**Background**

People with an above-knee amputation who walk moderately, mostly at one comfortable pace, need a knee joint they can trust when the heel lands. Many prosthetic knees land stiffly, which jars the stump and the back. We want a passive mechanical prosthetic knee that stays safe under load and gives a little, softly, at heel strike. Prosthetists will fit, set and service it.

**Goals**

- Carry a wearer of 125 kg and pass ISO 10328 at level P6. Its cyclic forefoot load is 1,450 N, passing about 72 mm ahead of the knee centre.
- Not fold when the heel load passes 10 mm behind the knee centre.
- Yield at least 10° softly at heel strike, and be adjustable to about half of that.
- Bend at least 120°, and stay bent when the wearer sits.
- Bring the shank forward after toe-off and end the swing without a hard knock.
- Let the fitter set the yield, swing and straight position with ordinary hex keys, and shift the socket at least 1.5 mm each way.

**Constraints**

- Mass up to 900 g.
- Overall height up to 180 mm, with up to 130 mm from the end of the shin tube to the top of the dome. Width up to 70 mm and depth up to 90 mm when straight.
- Below: a shin tube of 30 mm outside and 25 mm inside diameter.
- Above: a standard male pyramid for bought receivers, 16.5 mm across its top, with faces at 15° and a dome of 25 mm radius.
- No power supply. Use from -10 to 50 °C, in dust and sweat, with no oiling by the wearer.
- 1,500 knees a year, at a middle price.
- We are a small maker of orthopaedic components with machining, assembly and test benches. Regional suppliers cast, forge, mould, print, cut sheet, wind springs, heat treat and coat.

---

## What the heel and the forefoot ask

The wearer weighs 1,230 N. Two load cases pull in opposite directions. At heel strike the load may pass behind the knee centre and must not fold the knee. Under the forefoot, 1,450 N passes 72 mm ahead and drives the knee hard against its extension stop.

Places below are (back, up) in mm from the tube axis. The knee centre is A (6, 123).

## Staying straight, yet giving

| Layout | Heel load 10 mm behind A | Verdict |
|---|---|---|
| Single axis | 1,230 N × 10 mm = 12 N·m folds it | Needs a brake or lock that wears |
| Four-bar | Centre of rotation 46 mm behind A: 1,230 × 36 mm = 44 N·m straightens it | Safe, but lands stiffly |
| Four-bar on a rocking fifth member | Same 44 N·m, and the rocker yields | Chosen |

Side links join the body at E (-16.5, 76) to the head at A. A rear link joins the head at B (23, 116) to a pair of fifth bars at C (12, 77), and these rock on the body at D (26.8, 62.2). Lines EA and CB meet 96 mm above and 46 mm behind A.

In swing the fifth bars rest on their tails and the rest works as a four-bar. At heel strike the head and rear link stay together and the fifth bars rock. The centre of that yield lies where EA meets DC, 13 mm ahead of A. Quiet standing through A gives 1,230 × 13 mm = 16 N·m, just under the 19 N·m or so at which the bumpers should start to move. About 0.3 mm of set in the bumpers would use up that margin. A third of a turn of the stance screws restores it, but how fast the bumpers set, at 50 °C too, has to be tested. A load 10 mm further back gives 28 N·m, and the knee begins to yield. Turning the fifth bars 13.8° yields the knee 12°.

At 75° of flexion, A and B line up with E. Beyond that the rear link reverses, so the knee stays bent for sitting. At 135° the rear link's flat back meets the floor of the head's slot.

## Forefoot forces through the links

- **Stop:** 1,450 N × (72 + 46) mm = 171 N·m about the linkage's centre. The head turns 3.65 times as fast on the rear link as on the shin, so the stop takes 47 N·m.
- **Side links:** 1,450 × 78 mm / 25 mm = 4.5 kN about C. The load line slopes forward going down, so I take 5.1 kN for the pair.
- **Pivot C:** 5.1 kN at 64°, less the load, leaves 3.8 kN pulling up.
- **Pivot D:** bumper preload adds 0.7 kN at C, or about 2.1 kN with the yield set to half. The tails push back on an equal lever, so two forces of up to 5.9 kN at 45° give 10.9 kN.
- **Pyramid's neck:** the pyramid stands 19 mm ahead of A, so the load bends it with up to 1,450 N × (72 - 19) mm = 77 N·m. The neck is 11.5 mm thick, because faces at 15° would cut a 0.2 mm step into one of 12 mm. Alone it would see about 515 MPa, 14 % more than at 12 mm. Tempered 420 yields above some 600 MPa, which the bare neck reaches at 1,450 × 600 / 515 = 1,690 N, less than the standard's static test loads, and a groove bent so hard at every step could crack. The receiver's seat on the dome takes part of the bending, and how much has to be worked out before release; if it is too little, the pyramid needs a stronger steel.

Pivots A to E run on PTFE-lined flanged bushes and 10 mm axles. At D the pressure is up to 10,900 / (2 × 8.5 × 10) = 64 MPa. Needle bearings would mark their races over 14° of rocking and would need grease and seals. The bush flanges are the thrust faces.

## A bumper in each 16 mm boss

Each fifth bar presses a piston through 5.1 mm, and needs about 0.36 kN at rest and 1.5 kN at full yield. A steel coil that fits the 13.2 mm bore would need some 15 coils of 4 mm wire, which is 60 mm solid. The room is 21 mm long. A polyurethane sleeve, 11.2 mm across and 22.5 mm long when free, fits. It is squeezed (1.3 + 5.1) / 22.5 = 28 %, and then the piston's stem lands on the stance screw. Three turns of that screw take up 3 mm and leave about 5° of yield. They also raise the preload to about 1 kN, so the knee then starts to yield only at some 55 N·m. If a heel strike doesn't reach that, this setting needs softer bumpers.

## Forward without a knock

A pneumatic cylinder adapts to changing pace, but the brief asks for one pace at a middle price. A spring and an adjustable friction shoe do that with fewer precise seals.

The spring sits in a housing inside the shin tube, where it adds almost no height. At 6.8 N/mm and 14 mm of preload it pushes with 95 N on a 12.9 mm lever at the rear link, or 1.2 N·m. The rear link turns 2.65 times as fast as the head, so the knee feels 3.2 N·m. The shoe, pressed on axle B with 250 N, gives about 0.6 N·m there, the bushes' drag included, and 0.6 × 3.65 = 2.2 N·m at the knee.

The last 2° of swing squeeze a polyurethane bumper by 1.9 mm. Only under body weight does the hardened stop block reach its steel anvil. The anvil's axis passes 14 mm from B, so 47 N·m becomes 3.4 kN. The block's face slopes 36°, which sends 2.7 kN along the tilt screw and 2 kN into the roof of the pocket.

## Materials and processes at 1,500 a year

| Pieces | Material | Process and what it asks |
|---|---|---|
| Body, head | Aluminium 6061-T6 | Drop forged, then milled: 3° draft, 1 mm stock on machined faces |
| Side links, rear link, fifth bars, clamp ring | Aluminium 7075-T6 | Milled from plate: flat profiles |
| Axles | Stainless 420 | Turned, induction hardened, ground |
| Pyramid | Stainless 420 | Turned, four faces milled, tempered tough |
| Pistons, anvil, tilt block | Stainless 420 | Turned or milled, hardened |
| Stance and friction screws | Stainless 303 | Turned, sockets broached |
| Axle screws | Stainless 304 | Cold headed, thread rolled |
| Stance bumpers, buffers | TPU | Cut from tube and cord: plain sleeves and slugs |
| Round bumper; collars | TPU; PA6 | Injection moulded |
| Assist housing, plunger, spring seat | 6061-T6, acetal, brass | Turned |
| Push rod | Phosphor bronze | Laser cut, eyes reamed |
| Assist spring | Spring steel | Coiled, ends ground, shot peened |
| Friction shoe | Phenolic laminate (woven brake lining) | Turned from rod |

A billet for the head would be about 61 × 78 × 37 mm, or 0.48 kg, and most of it would become chips. Forging gives the platform, rib and chin their form, and the mill cuts only the working faces.

Bushes, disc springs, pins, the pyramid bolt's washer, set screws and cap screws are bought. There are no cables.

## Building and reopening it

1. Press the bushes. Put the stance screws, collars, bumpers, pistons and buffers into the body.
2. Fit the anvil, round bumper, push rod and plunger to the rear link.
3. Fit the tilt screw, block and pyramid to the head. Join the head to the rear link with axle B, then add the friction shoe and its screw.
4. Lower this group into the body. Fit the fifth bars, then the side links.
5. Screw in the spring housing, add the clamp ring and make the settings.

For service, two slackened axle screws are tapped on their heads to drive the axles out of the left fifth bar. The stance bumpers come out only after that, which is the price of keeping them shut in. The assist is set with the shin tube off. A tapped hole in each stance boss stays empty.

## Verdicts

| Target | Result |
|---|---|
| 125 kg, ISO 10328 P6 | To be tested, once the neck and the static loads are worked out |
| Heel load 10 mm behind A | Met: 44 N·m straightens the linkage |
| Yield 10°, settable to half | Travel met: 12°, down to about 5°. To be tested: how much of it a heel strike uses, which the bumpers' stiffness decides |
| Flexion 120°, stays bent | Met: 135°, over centre from 75° |
| Shank returns, no hard knock | To be tested |
| Hex-key settings, socket shift 1.5 mm | Met: keys of 2 to 8 mm; 2 mm each way |
| 900 g | Met by design mass, 766 g; samples to be weighed |
| Height 180 mm, tube to dome 130 mm | Met: 160 and 116 mm |
| Width 70 mm, depth 90 mm | Met: 61 and 81 mm |
| 30 mm tube, 25 mm inside | Met: 30 mm clamp bore; the housing is 24 mm at its widest |
| Standard pyramid | Met in form: faces at 15°, 16.5 mm across the top, dome of 25 mm radius. Still open: the neck's strength with a receiver clamped on, to be worked out before release. Try it on bought receivers before production |
| -10 to 50 °C, dust, sweat, no oiling | To be tested; polyurethane stiffens in the cold. Open for sweat: the assist spring is bare steel and its adjuster only blackened, so both must become stainless or be coated |
| Middle price | Not costed |

The places to watch in the strength test are:

- the 1.6 mm wall under the tilt screw's mouth and the root of the stop block's pocket
- the rim of the plunger's bore in the body
- the lock-screw holes in the head's lugs
- the pyramid's neck

Fixed friction suits one pace only. As set, the assist should overcome it up to about 40° of flexion; beyond that the shank's own weight must start the return.

design.py (build123d, millimetres) builds the pieces and their assembly, and ends with product, the parts list, where each made piece names the folder of its shop programs. Its other words: bodies: what moves as one, the first standing still; joins: how the copies of a body hold; joints: a tree, each at 0 in the pose drawn; after: joints that move first; holds_by: the pair that keeps a setting, or hand, or load; stops: copies that meet at the end of a range; loops: pins that close a linkage; followers: pushed along until they touch; springs: their two ends; order: each copy with the way it comes from, and how far; show: about six seconds of the product at work; stands: false if it is held, hung or bolted down; mounted: what a wall, door or bench holds; bends: pressed aside as the other moves; part_of: the larger machine; carries: the load of its use; yearly: how many are made in a year; spec: the ratings, loads, sizes and flows of such a product; drives: what moves each axis; tolerances: datums, sizes and fits that matter, by piece. Part 1 of 2:

FILE: design.py
"""Five-bar polycentric prosthetic knee with stance flexion, fully extended. The front is -y; all pivots run along x."""
import functools
import math

from build123d import *


def polar(length, angle):
    return Vector(length, 0).rotate(Axis.Z, angle)


def tan(angle):
    return math.tan(math.radians(angle))


def heading(v):
    return math.degrees(math.atan2(v.Y, v.X))


# ---- Linkage: places in the side view are (back, up) from the tube axis
A = Vector(6, 123)  # knee centre: side links to head
B = Vector(23, 116)  # head to rear link
C = Vector(12, 77)  # rear link to fifth bars
E = Vector(-16.5, 76)  # body to side links
SLANT = 45  # of the stance screws and the fifth bars
FIFTH_BAR = 21
D = C + polar(FIFTH_BAR, -SLANT)  # fifth bars to body
FLEXION = 135  # head against shin
CUSHION = 2  # degrees past straight, over which the round bumper is squeezed
STANCE_TURN = 13.8  # of the fifth bars, which lets the knee yield 12 degrees


def rear_link_turn(flexion):
    """Degrees that the rear link turns against the head while the knee bends so far."""
    ab = (B - A).rotate(Axis.Z, -flexion)
    span, side, rear = C - ab - E, (A - E).length, (B - C).length
    swing = math.degrees(math.acos((side**2 + span.length**2 - rear**2) / (2 * side * span.length)))
    b = E + polar(side, heading(span) + swing) + ab
    return flexion + heading(b - C) - heading(B - C)


FLEXION_TURN, OVER_TURN = rear_link_turn(FLEXION), rear_link_turn(-CUSHION)

# ---- Pivots
FRAME_HALF = 21.5  # body and head
INNER_HALF = 11  # rear link and the body's tongue
BUSH_D, BUSH_LENGTH, THRUST_D, THRUST_T = 12, 9, 18, 1  # ISO 3547 flanged bush, which runs dry; its flange is the thrust face
SHORT_BUSH_LENGTH = 7  # at pivot B, where the friction shoe stands between the pair
BUSH_GRIP, BUSH_PLAY, BUSH_LEAD_IN = 0.04, 0.02, 0.7  # over its H7 seat, and in its bore once fitted
SIDE_PLAY = 0.1
FORK_HALF = INNER_HALF + THRUST_T + SIDE_PLAY
LINK_X = FRAME_HALF + THRUST_T + SIDE_PLAY
AXLE_D, AXLE_PLAY, AXLE_EDGE = 10, 0.02, 0.3
AXLE_PRESS_D = AXLE_D - 0.05  # holes that grip an axle: side links, fifth bars and head
LEAD_IN = 0.4
AXLE_THREAD, AXLE_PITCH, AXLE_CORE, AXLE_MOUTH = 6, 1, 5, 0.8
AXLE_GROOVE_X, AXLE_GROOVE_WIDTH, AXLE_GROOVE_DEPTH = 17.5, 4, 0.4  # for the lock screws of the head axle
CAP_D, CAP_HEIGHT, CAP_SHANK, CAP_KEY, CAP_SOCKET = 12, 1.6, 9, 4, 1.8
CAP_ROOT, CAP_SEAT_D, CAP_HOLE_D = 1, 12.4, 7.6
DRAFT = 3
STOCK = 1  # on the forgings' machined faces

# ---- Body
TUBE_D, TUBE_DEPTH = 30, 30  # takes a 30 mm prosthetic shin tube, H8
BARREL_D, BARREL_END = 38, 4.5
NECK_D, NECK_TOP = 35.5, 21.5
TUBE_STOP = BARREL_END + TUBE_DEPTH
SLIT, SLIT_END_D, SLIT_TOP = 2, 4, 30
CROWN_R, FACE_LEAN, FACE_EDGE, FACE_EDGE_LENGTH = 11, 21, 0.5, 15
RIDGE_BLEND = 6  # where the barrel runs up into the front face
CUTTER_R = 6.5  # inside corners of the side profile
SEAT_DROP = 15  # from pivot D to the seat of the fifth bars
STANCE_X, BOSS_D, BOSS_LENGTH, BOSS_RIM, BLEND = 18, 16, 25.2, 2, 3
BOSS_HOLE_D, BOSS_HOLE_DROP = 3, 21  # tapped for a lock screw, and left empty
TONGUE_R = 10.5
SADDLE_FRONT, SADDLE_BACK, SADDLE_BOTTOM, SADDLE_HEEL, SADDLE_ROOT, ARCH_R, ARCH_Z = 10, 23, 37, 2.5, 1.5, 7, 47
LAND_TOP, SADDLE_TOP, SADDLE_RELIEF = 43, 50.2, 1  # the tails bear on the land; above it the saddle leans away
TOE_POCKET_WIDTH, TOE_POCKET_FRONT, TOE_POCKET_BACK, TOE_POCKET_FLOOR, TOE_POCKET_R = 15, -9.4, 3.6, 62, 3.2  # clears the toe at full yield, and stays clear of pivot E and of the tongue
SEAT = C + polar(SEAT_DROP, SLANT + 180)  # where the stance bores leave the body
STANCE = Plane((0, SEAT.X, SEAT.Y), x_dir=(1, 0, 0), z_dir=(0, *tuple(polar(1, SLANT))[:2]))

# ---- Stance flexion unit, measured down from the seat
STANCE_THREAD, STANCE_PITCH = 10, 1
STANCE_BORE_D, STANCE_BORE_DEPTH = 13.2, 18.2  # the bumper all but fills it at full yield
STANCE_LIP_D, STANCE_LIP_ANGLE = 14, 118  # breaks the edge that the bumper bulges over
STANCE_SCREW_TOP, STANCE_NECK_D, STANCE_KEY = 28.4, 8.2, 5  # set for 12 degrees of yield; three turns in leave 5
STANCE_SCREW_LENGTH, STANCE_NECK, STANCE_FLANGE_D, STANCE_FLANGE, STANCE_RELIEF_D, STANCE_RELIEF = 12.7, 4.2, 12.8, 1.2, 8.6, 1.5
COLLAR_D, COLLAR_LENGTH = 9.9, 2.8
COLLAR_SKIRT_D, COLLAR_GRIP = 9.3, 0.1
EAR_D, EAR_WIDTH, EAR_T, EAR_Z = 11.2, 5.6, 0.7, 1.3
STANCE_BUMPER_D, STANCE_BUMPER_BORE, STANCE_PRELOAD = 11.2, 4.7, 1.3
PISTON_D, PISTON_T, PISTON_SADDLE, PISTON_SADDLE_R, PISTON_STEM_D = 11.8, 2, 1.1, 10, 4.5  # its head covers the bumper, and its stem lands on the screw
PISTON_ROOT_R = 1  # between stem and head
GUIDE_D, GUIDE_DEPTH, GUIDE_PLAY, GUIDE_ENTERED = 3, 7.1, 0.1, 1.8  # hole in the stance screw, in which the stem's tip runs
BUFFER_D, BUFFER_LENGTH, BUFFER_PROUD, BUFFER_X, BUFFER_Z = 5, 6, 0.6, 16.5, 46.2  # they catch the tails ahead of the land
BUFFER_ROOM_D, BUFFER_ROOM = 6, 3  # into which the buffer bulges
SQUEEZE = 0.4  # of polyurethane in its seats

# ---- Extension assist
HOUSING_D = 21
HOUSING_THREAD, HOUSING_PITCH, HOUSING_SPIGOT = 20, 1, 7.5
HOUSING_COLLAR_D, HOUSING_COLLAR = 24, 3
HOUSING_BORE, HOUSING_FLOOR = 16.5, 7
HOUSING_SEAT_TOP, HOUSING_TAP_TOP = 45.2, 43.6
ADJUSTER_D, ADJUSTER_LENGTH = 12, 10
ADJUSTER_Z = 1
LOCK_D, LOCK_Z, LOCK_ANGLE = 4, 3, -23
PLUNGER_D, PLUNGER_PLAY, PLUNGER_LENGTH, PLUNGER_EDGE = 16, 0.15, 9.3, 0.6
WRIST, WRIST_DROP = Vector(0, 59.5), 3.8  # the plunger's pin, and how far it lies under the plunger's top
PIN_D, PIN_LENGTH, PIN_HOLE_D = 4, 12, 3.97  # ISO 2338, pressed into toe and plunger
ROD_T, ROD_EYE_R, ROD_WAIST, ROD_HOLLOW, ROD_BORE = 4, 3.6, 3.6, 4, 4.05
ROD_SLOT, PLUNGER_SLOT_LENGTH, PLUNGER_SLOT_DEPTH = 4.5, 12, 8
SPRING_D, SPRING_WIRE, SPRING_COILS, SPRING_PRELOAD = 15.5, 2, 9.5, 14
SPRING_SEAT_T, SPRING_PILOT_D, SPRING_PILOT = 2, 11, 3

# ---- Clamp ring
RING_D, RING_HEIGHT, RING_EDGE, RING_PLAY = 40, 16, 0.6, 0.05
RING_BORE = NECK_D + RING_PLAY
CLAMP_Y, CLAMP_HALF, CLAMP_BLEND = 22.5, 14.5, 4.5
CLAMP_FLANK_END = 17.5  # a straight flank runs from the band to the edge of the screw head's seat
CLAMP_SCREW, CLAMP_SCREW_LENGTH, CLAMP_HOLE_D = 6, 25, 6.6

# ---- Head, measured from pivot A
PLATFORM_Y, PLATFORM_D, PLATFORM_TOP, PLATFORM_UNDER, PLATFORM_ROUND, PLATFORM_EDGE = -19, 61.4, 15.5, 8.5, 3.2, 0.5
WING_BACK, RIM_START = -9, 155
HORSESHOE_Y, HORSESHOE_R, HORSESHOE_RIM, HORSESHOE_ROOT = -17.5, 22.2, 1.2, 2
RIB_TIP, RIB_WIDTH = -44.5, 8
UNDER_Z, UNDER_SLOPE = -2.7, 21  # the sloping underside, below the platform's centre
CHIN_FRONT, CHIN_BOTTOM, CHIN_HALF, CHIN_TAPER = -10.2, -19.2, 12.2, 13
THROAT_R, FLANK_R, CHIN_EDGE, FLANK_EDGE = 9, 5.5, 1, 0.8
CHIN_HEEL, CHIN_RAKE = Vector(0.8, -21.3), 45  # the chin deepens toward its back, which leans clear of the rear link's ledge
WINDOW_Y, WINDOW_R, WINDOW_BACK, WINDOW_CORNER = -20.5, 13.2, -10.7, 5.5
BOLT_SEAT = 9.3
BOLT_ROOM_D, BOLT_ROOM_BOTTOM = 24.2, -4.8  # the bolt's head slides over its floor, even when half a turn slack
BOLT_D, BOLT_CORE, BOLT_LENGTH, BOLT_WASHER_D, BOLT_WASHER_T, ADAPTER_SLIDE = 10, 8.5, 14, 21, 3, 2  # tightened to 18 to 30 N m
BOLT_WASHER_BORE, BOLT_WASHER_BEVEL, KNURL_PITCH, KNURL_DEPTH = 10.5, 0.8, 0.7, 0.15
TILT_Z, TILT_D, TILT_CORE, TILT_LENGTH, TILT_LOCK_Y = -12.6, 10, 8.5, 8, -6.5
TILT_LOCK_SPOT_D, TILT_LOCK_SPOT_X = 4.5, 13.2
STOP_WIDTH, STOP_HEIGHT, STOP_CORNER, STOP_ROOT_R, STOP_BACK_OFF, STOP_PLAY = 19, 7.4, 3.2, 1, 0.5, 0.2  # pocket for the tilt block
BLOCK_FOOT, BLOCK_STEP = 4.8, 3.5  # how far the block's foot hangs down, and how far behind the screw's tip it begins
BLOCK_NOSE, BLOCK_RELIEF = 10.9, 30  # above its face the block leans away from the rear link's eye
BLOCK_LOCK, BLOCK_GROOVE_WIDTH, BLOCK_GROOVE_DEPTH = Vector(2.3, -13.4), 6.5, 0.6  # the screw that keeps the block in
LUG = B - A + Vector(0.7, 1.8)
LUG_R, SHOULDER, SHOULDER_R = 11, Vector(21, 6), 6
REAR_BACK, REAR_FLARE = 10, 8.5  # from pivot B to the rear link's back, the flexion stop, which widens downward
BACK_ANGLE = heading(C - B) + REAR_FLARE
STOP_ANGLE = BACK_ANGLE + FLEXION_TURN  # direction of that back in the head, fully bent

# ---- Extension stop, measured from pivot B. Its face slopes, so that the load acts on a long lever and meets the tilt screw on its axis
STOP_SLOPE, STOP_LEVER, STOP_AHEAD = 36, 14.3, 4.2  # 2.2 of screw travel tilt the head 2 degrees
PAD_SLOPE = 32  # square to the block's face in the middle of the bumper's travel
PAD_WIDTH, PAD_TOP, PAD_BOTTOM, PAD_CORNER = 18.2, 3.8, 5.3, 4.5  # the round bumper, from the anvil's axis
PAD_T, PAD_TIP_R, PAD_EDGE, PAD_DRAFT = 8.5, 2, 0.6, 0.5  # squeezed by a quarter it stores 1.7 J
PAD_ROOM_SIDE, PAD_ROOM_TOP, PAD_ROOM_BOTTOM = 0.6, 0.5, 1.7  # into which it bulges
LEDGE_SUNK, LEDGE_LIP, LEDGE_LIP_R, LEDGE_ROOT_R, POST_D = 4, 8.6, 1.2, 2.1, 7.6  # the rear link's ledge, and the post that the bumper hugs
ANVIL_D, ANVIL_CROWN_R, ANVIL_SHANK_D, ANVIL_SHANK, ANVIL_GRIP = 7, 30, 3, 2.8, 0.02
ANVIL_REAMED, ANVIL_DRILL_D, ANVIL_DRILLED = 3, 2.8, 3.5

# ---- Pyramid: standard prosthetic male pyramid and dome
FLANGE_D, FLANGE_T, SPIGOT_D, SPIGOT_LENGTH = 44, 3.5, 14, 2.8
DOME_R, DOME_TOP = 25, 11.7
PYRAMID_TOP, PYRAMID_FLATS, PYRAMID_CORNERS, PYRAMID_TOP_D, PYRAMID_BEVEL = 21.6, 16.5, 19.8, 16, 2.4
PYRAMID_ANGLE = 15
PYRAMID_NECK_D, PYRAMID_NECK_Z, PYRAMID_NECK_R = 11.5, 12.3, 1.5  # the faces run out into this groove without a step
GRUB_D, GRUB_RADIUS = 5, 13.5

# ---- Side links, measured from pivot E
LINK_T, LINK_BEVEL, LINK_CAP_DEPTH = 5.6, 1.4, 0.9
LINK_SEAT = LINK_T - LINK_CAP_DEPTH  # the axle is pressed right through
LINK_LOWER_R, LINK_UPPER_R = 9.8, 9.3
LINK_CURVES = [((19.5, 12), 5), ((32, 31), -8), ((24.8, 33.5), 20), ((-66, 45), -70)]  # belly, nape, shoulder and shin
LINK_HOLES = [(15, 37, 3), (13.5, 27.5, 6), (11.5, 15, 8.5)]

# ---- Rear link and fifth bars
EYE_B_R, EYE_C_R = 9.5, 9
REAR_HOLLOW, REAR_HOLLOW_AT, REAR_HIP, REAR_FLAT = 6.5, Vector(-7, 15.5), 15, (8, 22)  # the flat back runs so far from B; below it the hip clears the body's tongue at full yield
TOE, TOE_R, TOE_HALF = polar(13.5, 165), 3.8, 6
TOE_SLOT_FLOOR, TOE_SLOT_LEAN = 7.2, 18  # the floor leans away from the push rod, which swings toward it at full yield
FRICTION_ANGLE, FRICTION_D, FRICTION_PITCH, FRICTION_SPOT_D = 19.5, 10, 1, 10.5
FRICTION_MOUTH, FRICTION_SPOT, FRICTION_TAP_END = 46, 22, 12.5  # from the axle's centre
FRICTION_CORE = FRICTION_D - FRICTION_PITCH
FRICTION_LENGTH, FRICTION_KEY, FRICTION_SOCKET, FRICTION_STEM_D, FRICTION_STEM = 5.5, 3, 2.5, 3.1, 8.8
SHOE_D, SHOE_FOOT, SHOE_TOP, SHOE_THREAD = 8.9, 3.2, 9, 4  # an M4 screw turns it onto the axle, and draws it out; the stem clears that thread
DISC_D, DISC_BORE, DISC_STACK = 8, 3.2, 8.05  # set to 250 N and 0.6 N m on the axle; from 8.4 when free, one turn gives 680 N and 1.6 N m
BAR_R, BAR_SEAT, BAR_BEVEL, BAR_HOLLOW, BAR_CORNER = 10, 5.8, 0.6, 2.6, 1.5
NOSE, NOSE_R, NOSE_BACK, BROW_R = 7.5, 9.5, 38, 6  # the round under pivot C, whose centre keeps to the stance screw's axis through the yield
SOLE_FRONT, SOLE_BACK = 8, 3  # ahead of pivot D
TAIL_TOP, TAIL_BOTTOM, TAIL_WIDTH, TAIL_HOLLOW = 48.5, 39.5, 7.5, 4.5
BAR_T = FRAME_HALF - FORK_HALF
BAR_CAP_DEPTH = CAP_HEIGHT + 0.1

BOTTOM = (Align.CENTER, Align.CENTER, Align.MIN)
TOP = (Align.CENTER, Align.CENTER, Align.MAX)


def outline(*corners):
    """A face bounded by arcs and their common tangents, anticlockwise. A corner is (centre, radius): negative for a hollow, 0 for a point."""
    corners = [(Vector(c), r) for c, r in corners]
    runs = []
    for (p, r), (q, s) in zip(corners, corners[1:] + corners[:1]):
        out = polar(1, heading(q - p) - math.degrees(math.acos((r - s) / (q - p).length)))
        runs.append((p + out * r, q + out * s))
    edges = []
    for (a, b), (c, _), (_, r) in zip(runs, runs[1:] + runs[:1], corners[1:] + corners[:1]):
        edges.append(Edge.make_line(a, b))
        if r:
            edges.append(Edge.make_tangent_arc(b, (b - a).normalized(), c))
    return Face(Wire(edges))


def slant(up, forward):
    """A place from pivot D: along the stance screws, and along the fifth bars."""
    return D + polar(up, SLANT) + polar(forward, SLANT + 90)


def on_stop(out):
    """A place of the tilt block's face, from pivot B."""
    return polar(out, 270 - STOP_SLOPE) + polar(STOP_AHEAD, 180 - STOP_SLOPE)


def across(place, x=0.0):
    """A place of the side view, with z along the pivots."""
    return Plane.YZ.offset(x).location * Pos(place)


def drafted(face, length, neutral=0.0):
    """A face extruded along its normal with forging draft; it has its drawn size at the distance neutral."""
    way = face.normal_at()
    prism = Solid.extrude(face, way * length)
    walls = [f for f in prism.faces() if abs(f.normal_at().dot(way)) < 0.1]
    return prism.draft(walls, Plane(face.center() + way * neutral, z_dir=way), DRAFT)


def drilled(d, depth, point=140):
    """The room that a drill leaves: full diameter down to depth, then its point."""
    with BuildPart() as hole:
        with BuildSketch(Plane.XZ):
            Polygon((0, 0), (0, -depth - d / 2 / tan(point / 2)), (d / 2, -depth), (d / 2, 0), align=None)
        revolve(axis=Axis.Z)
    return hole.part


def turned(*points):
    """The half section (radius, z) of a round piece."""
    return Plane.XZ * Face(Wire.make_polygon(points))


def lead_in(d, size=LEAD_IN):
    """The chamfer at the mouth of a bore that goes down from z = 0."""
    return Solid.make_cone(d / 2 - 0.1, d / 2 + size, size + 0.1, Plane.XY.offset(-size - 0.1))


def hex_socket(key, depth):
    return Solid.extrude(Face(Wire.make_polygon([polar(key / math.sqrt(3), 60 * k) for k in range(6)])), (0, 0, -depth))


def bore(place, *steps):
    """Cuts, down from a place, a stepped bore of (diameter, depth)."""
    with Locations(place):
        for d, depth in steps:
            Cylinder(d / 2, depth, align=TOP, mode=Mode.SUBTRACT)


def both_sides(place, x):
    """A place of the side view on the right and the left face, with z outward."""
    return [across(place, x), across(place, -x) * Rot(0, 180, 0)]


# ---------------------------------------------------------------- body
FACE_RUNOUT = -BARREL_D / 2 - 0.2  # where the front face runs out above the barrel
FACE_FOOT = Vector(FACE_RUNOUT - CUTTER_R, E.Y - (CROWN_R + CUTTER_R + (FACE_RUNOUT - CUTTER_R - E.X) * polar(1, FACE_LEAN).X) / polar(1, FACE_LEAN).Y)
NAPE_RISE = (D - E).dot(polar(1, SLANT)) + CUTTER_R - SEAT_DROP
NAPE = E + polar(NAPE_RISE, SLANT) + polar(math.sqrt((CROWN_R + CUTTER_R + 0.05) ** 2 - NAPE_RISE**2), SLANT - 90)
SEAT_FOOT = slant(CUTTER_R - SEAT_DROP, (SADDLE_TOP + CUTTER_R - slant(CUTTER_R - SEAT_DROP, 0).Y) / polar(1, SLANT + 90).Y)
BUFFER_DEPTH = BUFFER_LENGTH - BUFFER_PROUD
BUFFERS = [Plane((x, SADDLE_BACK, BUFFER_Z), z_dir=(0, 1, 0)).location for x in (BUFFER_X, -BUFFER_X)]
BOSS_HOLE = SEAT + polar(BOSS_HOLE_DROP, SLANT + 180)
TONGUE_ROOT = slant(CUTTER_R - SEAT_DROP, TONGUE_R + CUTTER_R)
TONGUE_FOOT = Vector(SADDLE_BACK + CUTTER_R, D.Y - D.X + SADDLE_BACK + CUTTER_R - (TONGUE_R + CUTTER_R) * math.sqrt(2))


def body_profile(tongue=True, stock=0.0, foot=None):
    """What the side cuts leave: front face, crown, the seat of the fifth bars, the saddle's back and, in the middle, the tongue for pivot D."""
    back, hollow = SADDLE_BACK + stock, stock - CUTTER_R
    foot = foot or [(FACE_FOOT, hollow), ((FACE_RUNOUT - stock, 0), 0)]
    front = [(NAPE, hollow), (E, CROWN_R + stock), *foot, ((back, 0), 0)]
    if tongue:
        return outline(*front, (TONGUE_FOOT, hollow), (D, TONGUE_R + stock), (TONGUE_ROOT, hollow))
    return outline(*front, ((back, LAND_TOP), 0), ((back - SADDLE_RELIEF, SADDLE_TOP + stock), 0), (SEAT_FOOT, hollow))


def on_face(z):
    """The place of the front face at a height."""
    top = E + polar(CROWN_R, 180 + FACE_LEAN)
    return Vector(top.X + (top.Y - z) * tan(FACE_LEAN), z)


def body_envelope():
    """The side cuts, with the front face run on down between the bosses so that the barrel ends in it as a blended ridge."""
    foot = [(on_face(TUBE_STOP), 0), ((-BARREL_D, TUBE_STOP), 0), ((-BARREL_D, 0), 0)]
    with BuildPart() as envelope:
        extrude(Plane.YZ * body_profile(False, foot=foot), 30, both=True)
        extrude(Plane.YZ * body_profile(foot=foot), INNER_HALF, both=True)
        with BuildPart():
            Cylinder(-FACE_RUNOUT, TOE_POCKET_FLOOR, align=BOTTOM)
            split(bisect_by=Plane.XZ)
        fillet(envelope.edges().filter_by(GeomType.ELLIPSE), RIDGE_BLEND)
    return envelope.part


def on_barrel(edges):
    """The edges where something meets the barrel, above the clamp."""
    return [e for e in edges if abs(math.hypot((e @ 0.5).X, (e @ 0.5).Y) - BARREL_D / 2) < 1e-3 and (e @ 0.5).X > 0.1 and (e @ 0.5).Z > NECK_TOP]


@functools.cache
def body_forging():
    """Parted on the middle plane. Barrel, bosses, saddle and flanks stay as forged."""
    r, root_r = BOSS_D / 2, BLEND / 2
    reach = STANCE_X + r
    with BuildPart() as half:
        # stance boss and the flank above it
        with BuildSketch(STANCE.offset(40)):
            root = Vector(FRAME_HALF + root_r, -math.sqrt((r + root_r + 0.02) ** 2 - (FRAME_HALF + root_r - STANCE_X) ** 2))
            add(outline(((0, -60), 0), ((FRAME_HALF, -60), 0), (root, -root_r), ((STANCE_X, 0), r), ((0, r + STANCE_X * tan(DRAFT)), 0)))
        extrude(amount=-BOSS_LENGTH - 45)
        mouth = Plane(STANCE.location * Location((STANCE_X, 0, -BOSS_LENGTH), (0, -DRAFT, 0)))
        split(bisect_by=mouth)
        middles = [(e, e @ 0.5, mouth.to_local_coords(e @ 0.5)) for e in half.edges()]
        fillet([e for e, p, q in middles if abs(q.Z) < 1e-4 and p.X > 1 and q.Y > -59], BOSS_RIM)
        # barrel, blended into the boss
        with BuildPart():
            Cylinder(BARREL_D / 2, 85, rotation=(0, 0, 180), align=BOTTOM)
            split(bisect_by=Plane.YZ)
            split(bisect_by=Plane((BARREL_D / 2, 0, BARREL_END - STOCK), z_dir=(-tan(DRAFT), 0, 1)))
        fillet(on_barrel(half.edges()), BLEND)
        # saddle under the fifth bars, arched over to the boss
        arch, heel = Vector(SADDLE_FRONT - ARCH_R, ARCH_Z), Vector(SADDLE_BACK + 0.5 - SADDLE_HEEL, SADDLE_BOTTOM + SADDLE_HEEL)
        saddle = outline(((SADDLE_FRONT + BLEND, SADDLE_BOTTOM + BLEND), BLEND), (heel, SADDLE_HEEL), ((SADDLE_BACK + 10, SEAT.Y + 5), 0),
                         ((SEAT.X - 2, SEAT.Y + 5), 0), (arch + polar(ARCH_R + 5, SLANT + 90), 0), (arch, -ARCH_R))
        add(drafted(Plane.YZ * saddle, FRAME_HALF, FRAME_HALF))
        add(drafted(Plane.YZ * body_profile(False, STOCK), reach + 1, reach), mode=Mode.INTERSECT)
        fillet([e for e in on_barrel(half.edges()) if (e @ 0.5).Y > 0 and (e @ 0.5).Z < ARCH_Z], SADDLE_ROOT)
        # tongue
        tongue = outline((TONGUE_FOOT, STOCK - CUTTER_R), (D, TONGUE_R + STOCK), (TONGUE_ROOT, STOCK - CUTTER_R), (slant(-SEAT_DROP - 1, FIFTH_BAR), 0), ((SADDLE_BACK - 2, SADDLE_BOTTOM + 2), 0))
        add(drafted(Plane.YZ * tongue, INNER_HALF + STOCK, INNER_HALF + STOCK))
        mirror(about=Plane.YZ)
    return half.part


def toe_pocket():
    with BuildSketch() as pocket:
        with Locations((0, TOE_POCKET_FRONT)):
            RectangleRounded(TOE_POCKET_WIDTH, TOE_POCKET_BACK - TOE_POCKET_FRONT, TOE_POCKET_R, align=(Align.CENTER, Align.MIN))
    return pocket.face()


def face_edge():
    """Where the chamfer mill's point runs, 1 outside the front face and the crown."""
    start, end = E + polar(CROWN_R + 1, 180 + FACE_LEAN), E + polar(CROWN_R + 1, 0)
    return Wire([Edge.make_line(start + polar(FACE_EDGE_LENGTH, 270 + FACE_LEAN), start), Edge.make_tangent_arc(start, polar(1, 90 + FACE_LEAN), end)])


def bush_seat(place, half):
    """Cuts the bore for a pair of bushes, reamed through."""
    with Locations(across(place)):
        Cylinder(BUSH_D / 2, 2 * half + 2, mode=Mode.SUBTRACT)
    with Locations(*both_sides(place, half)):
        add(lead_in(BUSH_D, BUSH_LEAD_IN), mode=Mode.SUBTRACT)


@functools.cache
def make_body():
    with BuildPart() as body:
        add(body_forging())
        # side profile, and the room for the fifth bars
        add(body_envelope(), mode=Mode.INTERSECT)
        # chamfer along the front face and the crown
        path, reach = Plane.YZ.offset(FRAME_HALF) * face_edge(), 1 + FACE_EDGE
        vee = Plane(path @ 0, x_dir=(1, 0, 0), z_dir=path % 0) * Face(Wire.make_polygon([(-reach, 0), (0.2, -reach - 0.2), (0.2, reach + 0.2)]))
        groove = Solid.sweep(vee, path)
        ends = [Solid.make_cone(0, reach, reach, Plane(path @ k - (reach - 0.02, 0, 0), z_dir=(1, 0, 0))) for k in (0, 1)]
        for cut in (groove, *ends):
            add([cut, cut.mirror(Plane.YZ)], mode=Mode.SUBTRACT)
        # pocket for the rear link's toe
        extrude(Plane.XY.offset(TOE_POCKET_FLOOR) * toe_pocket(), 40, mode=Mode.SUBTRACT)
        # neck, tube bore, housing thread and plunger guide
        split(bisect_by=Plane.XY.offset(BARREL_END))
        neck, tube = NECK_D / 2, TUBE_D / 2
        revolve(turned((neck - LEAD_IN, BARREL_END), (neck + 3, BARREL_END), (neck + 3, NECK_TOP), (neck, NECK_TOP), (neck, BARREL_END + LEAD_IN)), Axis.Z, mode=Mode.SUBTRACT)
        core = (HOUSING_THREAD - HOUSING_PITCH) / 2
        revolve(turned((0, BARREL_END), (tube + LEAD_IN, BARREL_END), (tube, BARREL_END + LEAD_IN), (tube, TUBE_STOP), (HOUSING_THREAD / 2, TUBE_STOP), (HOUSING_THREAD / 2, HOUSING_TAP_TOP),
                       (core, HOUSING_TAP_TOP), (core, HOUSING_SEAT_TOP), (PLUNGER_D / 2, HOUSING_SEAT_TOP), (PLUNGER_D / 2, E.Y), (0, E.Y)), Axis.Z, mode=Mode.SUBTRACT)
        # clamp slit
        with BuildSketch(Plane.XZ):
            Rectangle(SLIT, SLIT_TOP, align=(Align.CENTER, Align.MIN))
            with Locations((0, SLIT_TOP)):
                Circle(SLIT_END_D / 2)
        extrude(amount=-BARREL_D, mode=Mode.SUBTRACT)
        # pivots
        bush_seat(E, FRAME_HALF)
        bush_seat(D, INNER_HALF)
        # stance units, the empty holes in their bosses, and the buffers
        for side in (1, -1):
            with Locations(STANCE.location * Pos(side * STANCE_X, 0)):
                Cylinder(STANCE_BORE_D / 2, 2 * STANCE_BORE_DEPTH, mode=Mode.SUBTRACT)
                Cylinder(STANCE_THREAD / 2, STANCE_SCREW_TOP + 5, align=TOP, mode=Mode.SUBTRACT)
                with Locations((0, 0, SEAT_DROP)):
                    add(drilled(STANCE_LIP_D, SEAT_DROP, STANCE_LIP_ANGLE), mode=Mode.SUBTRACT)
        for place in both_sides(BOSS_HOLE, STANCE_X + BOSS_D):
            bore(place, (BOSS_HOLE_D, BOSS_D))
        for place in BUFFERS:
            bore(place, (BUFFER_ROOM_D, BUFFER_ROOM), (BUFFER_D - SQUEEZE, BUFFER_DEPTH))
    return body.part


def clamp_outline():
    """The clamp ring from above, with its lug at the back."""
    r, back = RING_D / 2, CLAMP_Y + RING_HEIGHT / 2
    hollow = Vector(CLAMP_HALF + CLAMP_BLEND, CLAMP_FLANK_END)
    return outline(((0, 0), r), (hollow, -CLAMP_BLEND), ((CLAMP_HALF, back + 0.5), 0), ((-CLAMP_HALF, back + 0.5), 0), ((-hollow.X, hollow.Y), -CLAMP_BLEND))


def make_clamp_ring():
    half, inner = RING_HEIGHT / 2, RING_BORE / 2
    with BuildPart() as ring:
        extrude(clamp_outline(), half, both=True)
        chamfer([e for e in ring.edges() if abs(abs((e @ 0.5).Z) - half) < 1e-6], RING_EDGE)
        Cylinder(inner, RING_HEIGHT, mode=Mode.SUBTRACT)
        with Locations(Pos(0, 0, half), Pos(0, 0, -half) * Rot(180, 0, 0)):
            add(lead_in(RING_BORE, 0.3), mode=Mode.SUBTRACT)
        # round end of the lug
        with BuildSketch(Plane.YZ):
            with Locations((CLAMP_Y, 0)):
                Rectangle(RING_HEIGHT, RING_HEIGHT + 2, align=(Align.MIN, Align.CENTER))
                Circle(half + 0.02, mode=Mode.SUBTRACT)
        extrude(amount=CLAMP_HALF + 1, both=True, mode=Mode.SUBTRACT)
        with Locations((0, CLAMP_Y)):
            Box(SLIT, RING_HEIGHT + 2, RING_HEIGHT, mode=Mode.SUBTRACT)
        bore(across((CLAMP_Y, 0), CLAMP_HALF), (CLAMP_HOLE_D, CLAMP_HALF), (CLAMP_SCREW, 2 * CLAMP_HALF))
    return ring.part


# ---------------------------------------------------------------- head
HEAD_B = B - A
PARTING = PLATFORM_TOP + STOCK
UNDERSIDE = Plane((0, PLATFORM_Y, UNDER_Z), x_dir=(1, 0, 0), z_dir=(0, tan(UNDER_SLOPE), 1))
STOP_PLACE = HEAD_B + polar(REAR_BACK, STOP_ANGLE + 90)
STOP_FACE = Plane((0, STOP_PLACE.X, STOP_PLACE.Y), x_dir=(-1, 0, 0), z_dir=(0, *tuple(polar(1, STOP_ANGLE - 90))[:2]))  # floor of the rear link's slot


def under(y):
    """Height of the head's sloping underside."""
    return UNDER_Z - (y - PLATFORM_Y) * tan(UNDER_SLOPE)


@functools.cache
def head_forging():
    """Struck from below into one die, flat on top. Platform, horseshoe, rib and chin stay as forged."""
    down = Plane.XY.offset(PARTING)
    wide, back = FRAME_HALF + STOCK + 1.8, LUG.X + LUG_R + STOCK + 1.5
    with BuildPart() as head:
        # horseshoe with its rib, running back into the lugs
        rib, hollow_r = RIB_WIDTH / 2, 2
        hollow = Vector(rib + hollow_r, HORSESHOE_Y - math.sqrt((HORSESHOE_R + hollow_r + 0.02) ** 2 - (rib + hollow_r) ** 2))
        right = [(hollow, -hollow_r), ((0, HORSESHOE_Y), HORSESHOE_R), ((wide - 12, -2), 12), ((wide - 4, back - 4), 4)]
        left = [((-Vector(c).X, Vector(c).Y), r) for c, r in reversed(right)]
        plan = outline(((0, RIB_TIP + rib), rib), *right, *left)
        add(drafted(-(down * plan), PARTING - CHIN_BOTTOM))
        split(bisect_by=UNDERSIDE)
        fillet([e for e in head.edges() if abs(UNDERSIDE.to_local_coords(e @ 0.5).Z) < 1e-4], HORSESHOE_RIM)
        # platform
        edge = PLATFORM_D / 2 - (PARTING - PLATFORM_UNDER - PLATFORM_ROUND) * tan(DRAFT)
        section = outline(((0, PARTING), 0), ((0, PLATFORM_UNDER), 0), ((edge - PLATFORM_ROUND, PLATFORM_UNDER + PLATFORM_ROUND), PLATFORM_ROUND), ((PLATFORM_D / 2, PARTING), 0))
        revolve(Pos(0, PLATFORM_Y) * (Plane.YZ * section), Axis((0, PLATFORM_Y, 0), (0, 0, 1)))
        # blend between them
        hollow = Vector(HORSESHOE_R + HORSESHOE_ROOT - (PARTING - PLATFORM_UNDER + HORSESHOE_ROOT) * tan(DRAFT) - 0.03, PLATFORM_UNDER - HORSESHOE_ROOT + 0.03)
        with BuildSketch(Plane((0, HORSESHOE_Y, 0), x_dir=(0, 1, 0), z_dir=(1, 0, 0))):
            Polygon((0, hollow.Y), tuple(hollow)[:2], (hollow.X, PLATFORM_UNDER + 1), (0, PLATFORM_UNDER + 1), align=None)
            with Locations(hollow):
                Circle(HORSESHOE_ROOT, mode=Mode.SUBTRACT)
        revolve(axis=Axis((0, HORSESHOE_Y, 0), (0, 0, 1)))
        # chin: its side view, narrowed by two hollow flanks
        with BuildPart() as chin:
            front = Vector(CHIN_FRONT, CHIN_BOTTOM)
            corner = front + polar((under(CHIN_FRONT) - CHIN_BOTTOM) / (polar(1, 90 + DRAFT).Y + polar(1, 90 + DRAFT).X * tan(UNDER_SLOPE)), 90 + DRAFT)
            throat = corner + polar(THROAT_R * tan((90 - UNDER_SLOPE - DRAFT) / 2), 270 + DRAFT) + polar(THROAT_R, 180 + DRAFT)
            rear = STOP_PLACE + polar(0.3, STOP_ANGLE + 90)
            rear -= polar((rear - CHIN_HEEL).dot(polar(1, CHIN_RAKE + 90)) / polar(1, STOP_ANGLE - CHIN_RAKE).Y, STOP_ANGLE)
            heel = CHIN_HEEL + polar(CHIN_EDGE, CHIN_RAKE + 90) + polar(CHIN_EDGE / 2, CHIN_RAKE)
            up, nape = polar(1, 90 - UNDER_SLOPE), rear + polar(HORSESHOE_ROOT, STOP_ANGLE - 90)
            nape += polar(((throat - nape).dot(up) + THROAT_R - HORSESHOE_ROOT + 0.03) / polar(1, STOP_ANGLE).dot(up), STOP_ANGLE)
            side_view = outline((front + Vector(CHIN_EDGE, CHIN_EDGE), CHIN_EDGE), (heel, CHIN_EDGE), (rear, 0), (nape, -HORSESHOE_ROOT), (nape + up * HORSESHOE_ROOT + polar(0.2, -UNDER_SLOPE), 0), (nape + up * 5, 0),
                                (throat + up * (THROAT_R + 3), 0), (throat + up * THROAT_R + polar(0.2, 180 - UNDER_SLOPE), 0), (throat, -THROAT_R))
            extrude(Plane.YZ * side_view, FRAME_HALF, both=True)
            depth = -UNDERSIDE.to_local_coords(Vector(0, CHIN_FRONT, CHIN_BOTTOM)).Z
            foot = Vector(CHIN_HALF, -depth)
            flank = Vector(CHIN_HALF + (depth - FLANK_R) * tan(CHIN_TAPER) + FLANK_R / polar(1, CHIN_TAPER).X, -FLANK_R)
            right = [(foot + polar(3, 270 - CHIN_TAPER), 0), (flank, -FLANK_R), (flank + Vector(0.1, FLANK_R), 0), (flank + Vector(-1, FLANK_R + 4), 0)]
            section = outline(*right, *[((-c.X, c.Y), r) for c, r in reversed(right)])
            extrude(Plane(UNDERSIDE.origin, x_dir=(1, 0, 0), z_dir=-UNDERSIDE.y_dir) * section, 40, both=True, mode=Mode.INTERSECT)
            fillet([e for e in chin.edges() if abs((e @ 0.5).X) > CHIN_HALF and (e @ 0.5).Z < CHIN_BOTTOM + CHIN_EDGE], FLANK_EDGE)
    return head.part


def lug_outline():
    """The head's lugs from the side, as far as they are milled."""
    top, runout = Vector(SHOULDER.X - 8, PLATFORM_TOP + 0.5), LUG + polar(LUG_R, 276 - UNDER_SLOPE) + polar(7, 186 - UNDER_SLOPE)
    beyond = [(top.X, 30), (-60, 30), (-60, -30), (runout.X, -30)]
    return outline((LUG, LUG_R), (SHOULDER, SHOULDER_R), (top, 0), *[(p, 0) for p in beyond], (runout, 0))


def window_outline():
    """The pocket for the pyramid bolt, from below."""
    x, y = WINDOW_R - WINDOW_CORNER, WINDOW_BACK - WINDOW_CORNER
    return outline(((0, WINDOW_Y), WINDOW_R), ((x, y), WINDOW_CORNER), ((-x, y), WINDOW_CORNER))


def stop_outline(smaller=0.0, lower=0.0):
    """The pocket in the chin, or the block in it; y is down."""
    x, y, r = STOP_WIDTH / 2 - STOP_CORNER, STOP_HEIGHT / 2 - STOP_CORNER, STOP_CORNER - smaller / 2
    return outline(((x, -y), r), ((x, y + lower), r), ((-x, y + lower), r), ((-x, -y), r))


BOLT_HOLE_D = BOLT_D + 2 * ADAPTER_SLIDE + 0.2
SPIGOT_ROOM_D, SPIGOT_ROOM = SPIGOT_D + 2 * ADAPTER_SLIDE + 0.2, SPIGOT_LENGTH + 0.2
WASHER_ROOM_D, WASHER_ROOM = BOLT_WASHER_D + 2 * ADAPTER_SLIDE + 0.2, BOLT_WASHER_T + 0.5
TILT = Plane((0, CHIN_FRONT - 0.3, TILT_Z), x_dir=(1, 0, 0), z_dir=(0, -1, 0)).location  # top of the tilt screw
TILT_TAP_DEPTH = TILT_LENGTH + 2.5
TILT_DRILL_DEPTH = TILT_TAP_DEPTH + 2.3
TILT_TIP = TILT * Pos(0, 0, -TILT_LENGTH) * Rot(180, 0, 0)  # tip of the tilt screw: z points back, y down
CHIN_LOCKS = [across(place, -TILT_LOCK_SPOT_X) * Rot(0, 180, 0) for place in ((TILT_LOCK_Y, TILT_Z), BLOCK_LOCK)]
AXLE_LOCKS = [Plane((x, HEAD_B.X, HEAD_B.Y), x_dir=STOP_FACE.x_dir, z_dir=STOP_FACE.z_dir).location for x in (AXLE_GROOVE_X, -AXLE_GROOVE_X)]


@functools.cache
def make_head():
    with BuildPart() as head:
        add(head_forging())
        split(bisect_by=Plane.XY.offset(PLATFORM_TOP), keep=Keep.BOTTOM)
        rim = PLATFORM_D / 2 - PLATFORM_EDGE
        edge = Pos(0, PLATFORM_Y) * Rot(0, 0, RIM_START) * turned((rim, PLATFORM_TOP), (rim + 1, PLATFORM_TOP - 1), (rim + 1, PLATFORM_TOP))
        revolve(edge, Axis((0, PLATFORM_Y, 0), (0, 0, 1)), 540 - 2 * RIM_START, mode=Mode.SUBTRACT)
        # cheeks, under and behind the platform's wings
        with BuildSketch(Plane.YZ.offset(FRAME_HALF)):
            Polygon((-40, -30), (40, -30), (40, 20), (WING_BACK, 20), (WING_BACK, PLATFORM_UNDER), (-40, PLATFORM_UNDER), align=None)
        cheek = extrude(amount=15, mode=Mode.PRIVATE)
        add([cheek, cheek.mirror(Plane.YZ)], mode=Mode.SUBTRACT)
        # lugs, and the slot between them
        extrude(Plane.YZ * lug_outline(), 40, both=True, mode=Mode.INTERSECT)
        with Locations(STOP_FACE):
            Box(2 * FORK_HALF, 80, 40, align=BOTTOM, mode=Mode.SUBTRACT)
        # window, room for the bolt, and the seat of the pyramid
        extrude(Plane.XY.offset(BOLT_SEAT) * window_outline(), -40, mode=Mode.SUBTRACT)
        bore(Pos(0, PLATFORM_Y, BOLT_SEAT), (WASHER_ROOM_D, WASHER_ROOM), (BOLT_ROOM_D, BOLT_SEAT - BOLT_ROOM_BOTTOM))
        bore(Pos(0, PLATFORM_Y, PLATFORM_TOP), (SPIGOT_ROOM_D, SPIGOT_ROOM), (BOLT_HOLE_D, PLATFORM_TOP - BOLT_SEAT))
        # pivots
        bush_seat((0, 0), FRAME_HALF)
        bore(across(HEAD_B, FRAME_HALF), (AXLE_PRESS_D, 2 * FRAME_HALF))
        with Locations(*both_sides(HEAD_B, FRAME_HALF)):
            add(lead_in(AXLE_PRESS_D), mode=Mode.SUBTRACT)
        with Locations(*AXLE_LOCKS):
            Cylinder(LOCK_D / 2, 20, align=BOTTOM, mode=Mode.SUBTRACT)
        # tilt screw, the pocket behind it, and the locks of screw and block
        bore(TILT * Pos(0, 0, 2), (TILT_D, TILT_TAP_DEPTH + 2))
        with Locations(TILT):
            add(drilled(TILT_CORE, TILT_DRILL_DEPTH), mode=Mode.SUBTRACT)
        with BuildPart(mode=Mode.SUBTRACT) as pocket:
            extrude(TILT_TIP * Pos(0, 0, -STOP_BACK_OFF) * stop_outline(), 12)
            fillet(pocket.edges().group_by(Axis.Y)[0], STOP_ROOT_R)
        extrude(TILT_TIP * Pos(0, 0, BLOCK_STEP - STOP_BACK_OFF) * stop_outline(lower=2 * BLOCK_FOOT), 8, mode=Mode.SUBTRACT)
        for place in CHIN_LOCKS:
            bore(place * Pos(0, 0, 5), (TILT_LOCK_SPOT_D, 5), (LOCK_D, TILT_LOCK_SPOT_X + 5))
    return head.part


PYRAMID_FLARE = 35  # of the turned cone between neck and faces


def pyramid_section():
    """Turned outline of the pyramid adapter, (radius, height above the platform)."""
    centre = Vector(0, DOME_TOP - DOME_R)
    groove = Vector(PYRAMID_NECK_D / 2 + PYRAMID_NECK_R, PYRAMID_NECK_Z)
    corner = PYRAMID_CORNERS / 2
    edge = Vector(math.sqrt(DOME_R**2 - (FLANGE_T + 0.5 - centre.Y) ** 2), FLANGE_T + 0.5)
    crest = groove + polar(PYRAMID_NECK_R, 180 - PYRAMID_FLARE)
    crest += Vector(corner - crest.X, (corner - crest.X) / tan(PYRAMID_FLARE))
    return outline(((0, -SPIGOT_LENGTH), 0), ((SPIGOT_D / 2 - 0.5, -SPIGOT_LENGTH), 0), ((SPIGOT_D / 2, 0.5 - SPIGOT_LENGTH), 0), ((SPIGOT_D / 2, 0), 0), ((FLANGE_D / 2 - 0.3, 0), 0), ((FLANGE_D / 2, 0.3), 0),
                   ((FLANGE_D / 2 - 1.5, FLANGE_T - 1.5), 1.5), (edge + Vector(1, -0.5), 0), (centre, DOME_R), (groove, -PYRAMID_NECK_R), (crest, 0),
                   ((corner, PYRAMID_TOP - PYRAMID_BEVEL), 0), ((PYRAMID_TOP_D / 2, PYRAMID_TOP), 0), ((0, PYRAMID_TOP), 0))


BOLT_TIP = BOLT_SEAT - BOLT_WASHER_T + BOLT_LENGTH - PLATFORM_TOP  # above the platform
PYRAMID_TAP_DEPTH = SPIGOT_LENGTH + BOLT_TIP + 2.3
PYRAMID_DRILL_DEPTH = PYRAMID_TAP_DEPTH + 2.3  # it ends in the dome, and leaves the neck solid
PYRAMID_FOOT = PYRAMID_NECK_Z + 0.5  # lower edge of the four faces


def make_pyramid():
    with BuildPart() as pyramid:
        revolve(Plane.XZ * pyramid_section(), Axis.Z)
        with BuildSketch(Plane.XZ):
            low = PYRAMID_FLATS / 2 - (PYRAMID_TOP - PYRAMID_FOOT) * tan(PYRAMID_ANGLE)
            Polygon((low, PYRAMID_FOOT), (15, PYRAMID_FOOT), (15, PYRAMID_TOP), (PYRAMID_FLATS / 2, PYRAMID_TOP), align=None)
        flat = extrude(amount=15, both=True, mode=Mode.PRIVATE)
        with PolarLocations(0, 4):
            add(flat, mode=Mode.SUBTRACT)
        with Locations(Pos(0, 0, -SPIGOT_LENGTH) * Rot(180, 0, 0)):
            Cylinder(BOLT_D / 2, PYRAMID_TAP_DEPTH, align=TOP, mode=Mode.SUBTRACT)
            add(drilled(BOLT_CORE, PYRAMID_DRILL_DEPTH), mode=Mode.SUBTRACT)
        bore(Pos(0, GRUB_RADIUS, DOME_TOP), (GRUB_D, DOME_TOP))
    return pyramid.part


# ---------------------------------------------------------------- links
def side_link_outline():
    belly, nape, shoulder, shin = LINK_CURVES
    return outline(((0, 0), LINK_LOWER_R), belly, nape, (A - E, LINK_UPPER_R), shoulder, shin)

def fifth_bar_outline():
    """A rocker: its nose turns in the saddle of the stance piston, its tail lies on the body's land at rest, and its sole meets the seat at full yield."""
    centre = C - D + polar(NOSE_R - NOSE, SLANT)
    brow = (C - D + centre) / 2 + polar(BAR_R - BROW_R, SLANT + 90)
    nose = [(brow, BROW_R), (centre, NOSE_R), (centre + polar(NOSE_R + BAR_HOLLOW + 0.02, SLANT + 180 + NOSE_BACK), -BAR_HOLLOW)]
    sole = [((slant(BAR_CORNER - SEAT_DROP, forward) - D).rotate(Axis.Z, -STANCE_TURN), BAR_CORNER) for forward in (SOLE_FRONT, SOLE_BACK)]
    tail = [(Vector(SADDLE_BACK + back, z) - D, r) for back, z, r in ((-TAIL_HOLLOW, TAIL_TOP, -TAIL_HOLLOW), (BAR_CORNER, TAIL_BOTTOM, BAR_CORNER), (TAIL_WIDTH - BAR_CORNER, TAIL_BOTTOM + 1, BAR_CORNER))]
    return outline((C - D, BAR_R), *nose, *sole, *tail, ((0, 0), BAR_R))


def outer_link(face, thickness, bevel, pivots, seat_d, seat, cap_depth, holes=()):
    """A plate that carries two axles: their seats inside (z = 0), counterbores for the axle screws outside."""
    with BuildPart() as link:
        extrude(face, thickness, dir=(0, 0, 1))
        chamfer(link.edges().group_by(Axis.Z)[-1], bevel)
        chamfer(link.edges().group_by(Axis.Z)[0], LEAD_IN)
        for pivot in pivots:
            bore(Pos(pivot) * Pos(0, 0, thickness), (CAP_SEAT_D, cap_depth), (CAP_HOLE_D, thickness))
            bore(Pos(pivot) * Rot(180, 0, 0), (seat_d, seat))
            with Locations(Pos(pivot) * Rot(180, 0, 0)):
                add(lead_in(seat_d, AXLE_EDGE), mode=Mode.SUBTRACT)
        for x, y, d in holes:
            bore(Pos(x, y, thickness), (d, thickness))
            with Locations(Pos(x, y, thickness)):
                add(lead_in(d), mode=Mode.SUBTRACT)
    return link.part


def mirrored(part):
    with BuildPart() as other:
        mirror(part, Plane.XY)
    return other.part


@functools.cache
def make_right_side_link():
    return outer_link(side_link_outline(), LINK_T, LINK_BEVEL, (Vector(), A - E), AXLE_PRESS_D, LINK_SEAT, LINK_CAP_DEPTH, LINK_HOLES)


def make_left_side_link():
    return mirrored(make_right_side_link())


@functools.cache
def make_right_fifth_bar():
    return outer_link(fifth_bar_outline(), BAR_T, BAR_BEVEL, (Vector(), C - D), AXLE_PRESS_D, BAR_SEAT, BAR_CAP_DEPTH)


def make_left_fifth_bar():
    return mirrored(make_right_fifth_bar())


REAR_B = B - C
REAR_ANGLE = heading(REAR_B)
ANVIL = REAR_B + on_stop(STOP_LEVER)
PAD = Plane(ANVIL, x_dir=(0, 0, -1), z_dir=polar(1, 180 - PAD_SLOPE)).location  # face of the round bumper, on the anvil's axis; y runs down the ledge
LEDGE = PAD * Pos(0, 0, -LEDGE_SUNK)
ROOT_AHEAD = (LEDGE.position - REAR_B).dot(polar(1, 180 - PAD_SLOPE)) + LEDGE_ROOT_R
LEDGE_ROOT = REAR_B + polar(ROOT_AHEAD, 180 - PAD_SLOPE) + polar(math.sqrt((EYE_B_R + LEDGE_ROOT_R + 0.02) ** 2 - ROOT_AHEAD**2), 270 - PAD_SLOPE)
FRICTION_HEADING = REAR_ANGLE + 180 + FRICTION_ANGLE
FRICTION = Plane(REAR_B, x_dir=(0, 0, 1), z_dir=polar(1, FRICTION_HEADING)).location
TOE_SLOT = Plane(polar(TOE_SLOT_FLOOR, 180 + TOE_SLOT_LEAN), x_dir=(0, 0, 1), z_dir=polar(1, 180 + TOE_SLOT_LEAN)).location  # its floor; y runs up toward the toe


def rear_link_outline(toe=False):
    """Eyes for B and C, a flat back that stops flexion, the ledge that stops extension and, in the middle, the toe that works the extension assist."""
    back = [(REAR_B + polar(along, BACK_ANGLE) + polar(REAR_BACK - REAR_HIP, BACK_ANGLE + 90), REAR_HIP) for along in reversed(REAR_FLAT)]
    lip = LEDGE.position + polar(LEDGE_LIP - LEDGE_LIP_R, 270 - PAD_SLOPE) + polar(LEDGE_LIP_R, -PAD_SLOPE)
    front = [(LEDGE_ROOT, -LEDGE_ROOT_R), (lip, LEDGE_LIP_R), (REAR_HOLLOW_AT, -REAR_HOLLOW), *[(TOE, TOE_R)] * toe]
    return outline(((0, 0), EYE_C_R), *back, (REAR_B, EYE_B_R), *front)


def pad_outline(side=0.0, top=0.0, bottom=0.0):
    """The round bumper, a horseshoe about the anvil's post, or the pocket for it."""
    x, up, down, inner = PAD_WIDTH / 2 + side, -PAD_TOP - top + PAD_TIP_R, PAD_BOTTOM + bottom - PAD_CORNER, POST_D / 2
    right = [((inner + PAD_TIP_R, up), PAD_TIP_R), ((x - PAD_TIP_R, up), PAD_TIP_R), ((x - PAD_CORNER, down), PAD_CORNER)]
    return outline(((0, 0), -inner), *right, *[((-x, y), r) for (x, y), r in reversed(right)])


def pad_pocket():
    return pad_outline(PAD_ROOM_SIDE, PAD_ROOM_TOP, PAD_ROOM_BOTTOM)


def friction_channel():
    with BuildSketch() as channel:
        with Locations((0, -REAR_BACK / 2)):
            SlotCenterToCenter(REAR_BACK, FRICTION_SPOT_D, rotation=90)
    return channel.face()


def make_rear_link():
    with BuildPart() as link:
        extrude(rear_link_outline(), INNER_HALF, both=True)
        chamfer([e for e in link.edges() if abs(abs((e @ 0.5).Z) - INNER_HALF) < 1e-6], LEAD_IN)
        # the toe, forked for the push rod
        extrude(rear_link_outline(toe=True), TOE_HALF, both=True)
        with Locations(TOE_SLOT):
            Box(ROD_SLOT, 2 * REAR_HOLLOW_AT.Y, TOE.length, align=BOTTOM, mode=Mode.SUBTRACT)
        with Locations(TOE):
            Cylinder(PIN_HOLE_D / 2, 2 * TOE_HALF, mode=Mode.SUBTRACT)
            with Locations(Pos(0, 0, TOE_HALF)):
                add(lead_in(PIN_HOLE_D, AXLE_EDGE), mode=Mode.SUBTRACT)
        # seats of the bushes
        with Locations(Vector(), REAR_B):
            Cylinder(BUSH_D / 2, 2 * INNER_HALF, mode=Mode.SUBTRACT)
            with Locations(Pos(0, 0, INNER_HALF), Pos(0, 0, -INNER_HALF) * Rot(180, 0, 0)):
                add(lead_in(BUSH_D, BUSH_LEAD_IN), mode=Mode.SUBTRACT)
        # pocket for the round bumper, and the anvil's seat in the post that it leaves
        extrude(PAD * pad_pocket(), -PAD_T, mode=Mode.SUBTRACT)
        bore(LEDGE, (ANVIL_SHANK_D, ANVIL_REAMED), (ANVIL_DRILL_D, ANVIL_DRILLED))
        # friction hole, and the channel in the back that leads to it
        bore(FRICTION * Pos(0, 0, FRICTION_SPOT), (FRICTION_D, FRICTION_SPOT - FRICTION_TAP_END), (FRICTION_CORE, FRICTION_SPOT))
        extrude(FRICTION * Pos(0, 0, FRICTION_SPOT) * friction_channel(), FRICTION_MOUTH - FRICTION_SPOT, mode=Mode.SUBTRACT)
    return link.part


# ---------------------------------------------------------------- axles
AXLE_R = (AXLE_D - AXLE_PLAY) / 2
LONG_AXLE, SHORT_AXLE, HEAD_AXLE = 2 * (LINK_X + LINK_SEAT), 2 * (FORK_HALF + BAR_SEAT), 2 * FRAME_HALF - 0.2
AXLE_RUNOUT = 1.5 * AXLE_PITCH  # of the tap past the screw, and of the drill past the tap
LONG_AXLE_TAP = CAP_SHANK + AXLE_RUNOUT
SHORT_AXLE_TAP = LONG_AXLE_TAP - (BAR_T - BAR_CAP_DEPTH - BAR_SEAT)


def axle(length, tap_depth=0.0):
    """A ground pin about its middle: tapped at both ends, or else grooved for two lock screws."""
    with BuildPart() as pin:
        Cylinder(AXLE_R, length)
        chamfer(pin.edges().filter_by(GeomType.CIRCLE), AXLE_EDGE)
        if tap_depth:
            with Locations(Pos(0, 0, length / 2), Pos(0, 0, -length / 2) * Rot(180, 0, 0)):
                Cylinder(AXLE_THREAD / 2, tap_depth, align=TOP, mode=Mode.SUBTRACT)
                add(drilled(AXLE_CORE, tap_depth + AXLE_RUNOUT), mode=Mode.SUBTRACT)
                add(lead_in(AXLE_THREAD, AXLE_MOUTH), mode=Mode.SUBTRACT)
        else:
            with BuildSketch(Plane.XZ):
                with Locations((AXLE_R, AXLE_GROOVE_X), (AXLE_R, -AXLE_GROOVE_X)):
                    Rectangle(2 * AXLE_GROOVE_DEPTH, AXLE_GROOVE_WIDTH)
            revolve(axis=Axis.Z, mode=Mode.SUBTRACT)
    return pin.part


def make_long_axle():
    return axle(LONG_AXLE, LONG_AXLE_TAP)


def make_short_axle():
    return axle(SHORT_AXLE, SHORT_AXLE_TAP)


def make_head_axle():
    return axle(HEAD_AXLE)


CAP_BLANK_D = AXLE_THREAD - 0.65 * AXLE_PITCH  # before the thread is rolled
CAP_RUNOUT = CAP_ROOT + AXLE_PITCH


def axle_screw_section(rolled=True):
    r, blank, head = AXLE_THREAD / 2, CAP_BLANK_D / 2, CAP_D / 2
    shank = [(r, 0.6 - CAP_SHANK), (r, -CAP_RUNOUT), (blank, -CAP_RUNOUT)] if rolled else [(blank, 0.6 + blank - r - CAP_SHANK)]
    return [(0, -CAP_SHANK), (r - 0.6, -CAP_SHANK), *shank, (blank, -CAP_ROOT), (blank + CAP_ROOT, 0), (head - 0.1, 0), (head, 0.1), (head, CAP_HEIGHT - 0.3), (head - 0.3, CAP_HEIGHT), (0, CAP_HEIGHT)]


def make_axle_screw():
    with BuildPart() as screw:
        revolve(turned(*axle_screw_section()), Axis.Z)
        with Locations((0, 0, CAP_HEIGHT)):
            add(hex_socket(CAP_KEY, CAP_SOCKET), mode=Mode.SUBTRACT)
    return screw.part


# ---------------------------------------------------------------- stance flexion unit
PISTON_TOP = SEAT_DROP - NOSE
STANCE_STROKE = Vector(FIFTH_BAR, NOSE - NOSE_R).rotate(Axis.Z, STANCE_TURN).Y + NOSE_R - NOSE
STANCE_BUMPER_FOOT, STANCE_BUMPER_TOP = STANCE_SCREW_LENGTH - STANCE_SCREW_TOP, PISTON_TOP - PISTON_T
PISTON_LENGTH = PISTON_TOP - STANCE_BUMPER_FOOT + GUIDE_ENTERED
PISTON_SHOULDER = PISTON_TOP - STANCE_BUMPER_FOOT - STANCE_STROKE
STANCE_BUMPER_LENGTH = STANCE_BUMPER_TOP - STANCE_BUMPER_FOOT + STANCE_PRELOAD
STANCE_SOCKET, STANCE_PILOT, STANCE_MOUTH = 3.5, 4.2, 0.6


def stance_screw_section():
    """From the socket down: neck and thread, the relief, and the flange on which the bumper stands."""
    neck, r, relief, flange = STANCE_NECK_D / 2, STANCE_THREAD / 2, STANCE_RELIEF_D / 2, STANCE_FLANGE_D / 2
    shoulder = STANCE_FLANGE - STANCE_SCREW_LENGTH
    return ([(neck - 0.5, 0), (neck, -0.5), (neck, -STANCE_NECK), (r - 0.5, -STANCE_NECK), (r, -STANCE_NECK - 0.5)],
            [(r, shoulder + STANCE_RELIEF), (relief, shoulder + STANCE_RELIEF), (relief, shoulder)],
            [(flange, shoulder), (flange, -STANCE_SCREW_LENGTH)])


def make_stance_screw():
    neck, relief, flange = stance_screw_section()
    with BuildPart() as screw:
        revolve(turned((0, 0), *neck, *relief, *flange, (0, -STANCE_SCREW_LENGTH)), Axis.Z)
        add(drilled(STANCE_KEY, STANCE_PILOT), mode=Mode.SUBTRACT)
        add(lead_in(STANCE_KEY, STANCE_MOUTH), mode=Mode.SUBTRACT)
        add(hex_socket(STANCE_KEY + 0.05, STANCE_SOCKET), mode=Mode.SUBTRACT)
        bore(Pos(0, 0, -STANCE_SCREW_LENGTH) * Rot(180, 0, 0), (GUIDE_D, GUIDE_DEPTH))
    return screw.part
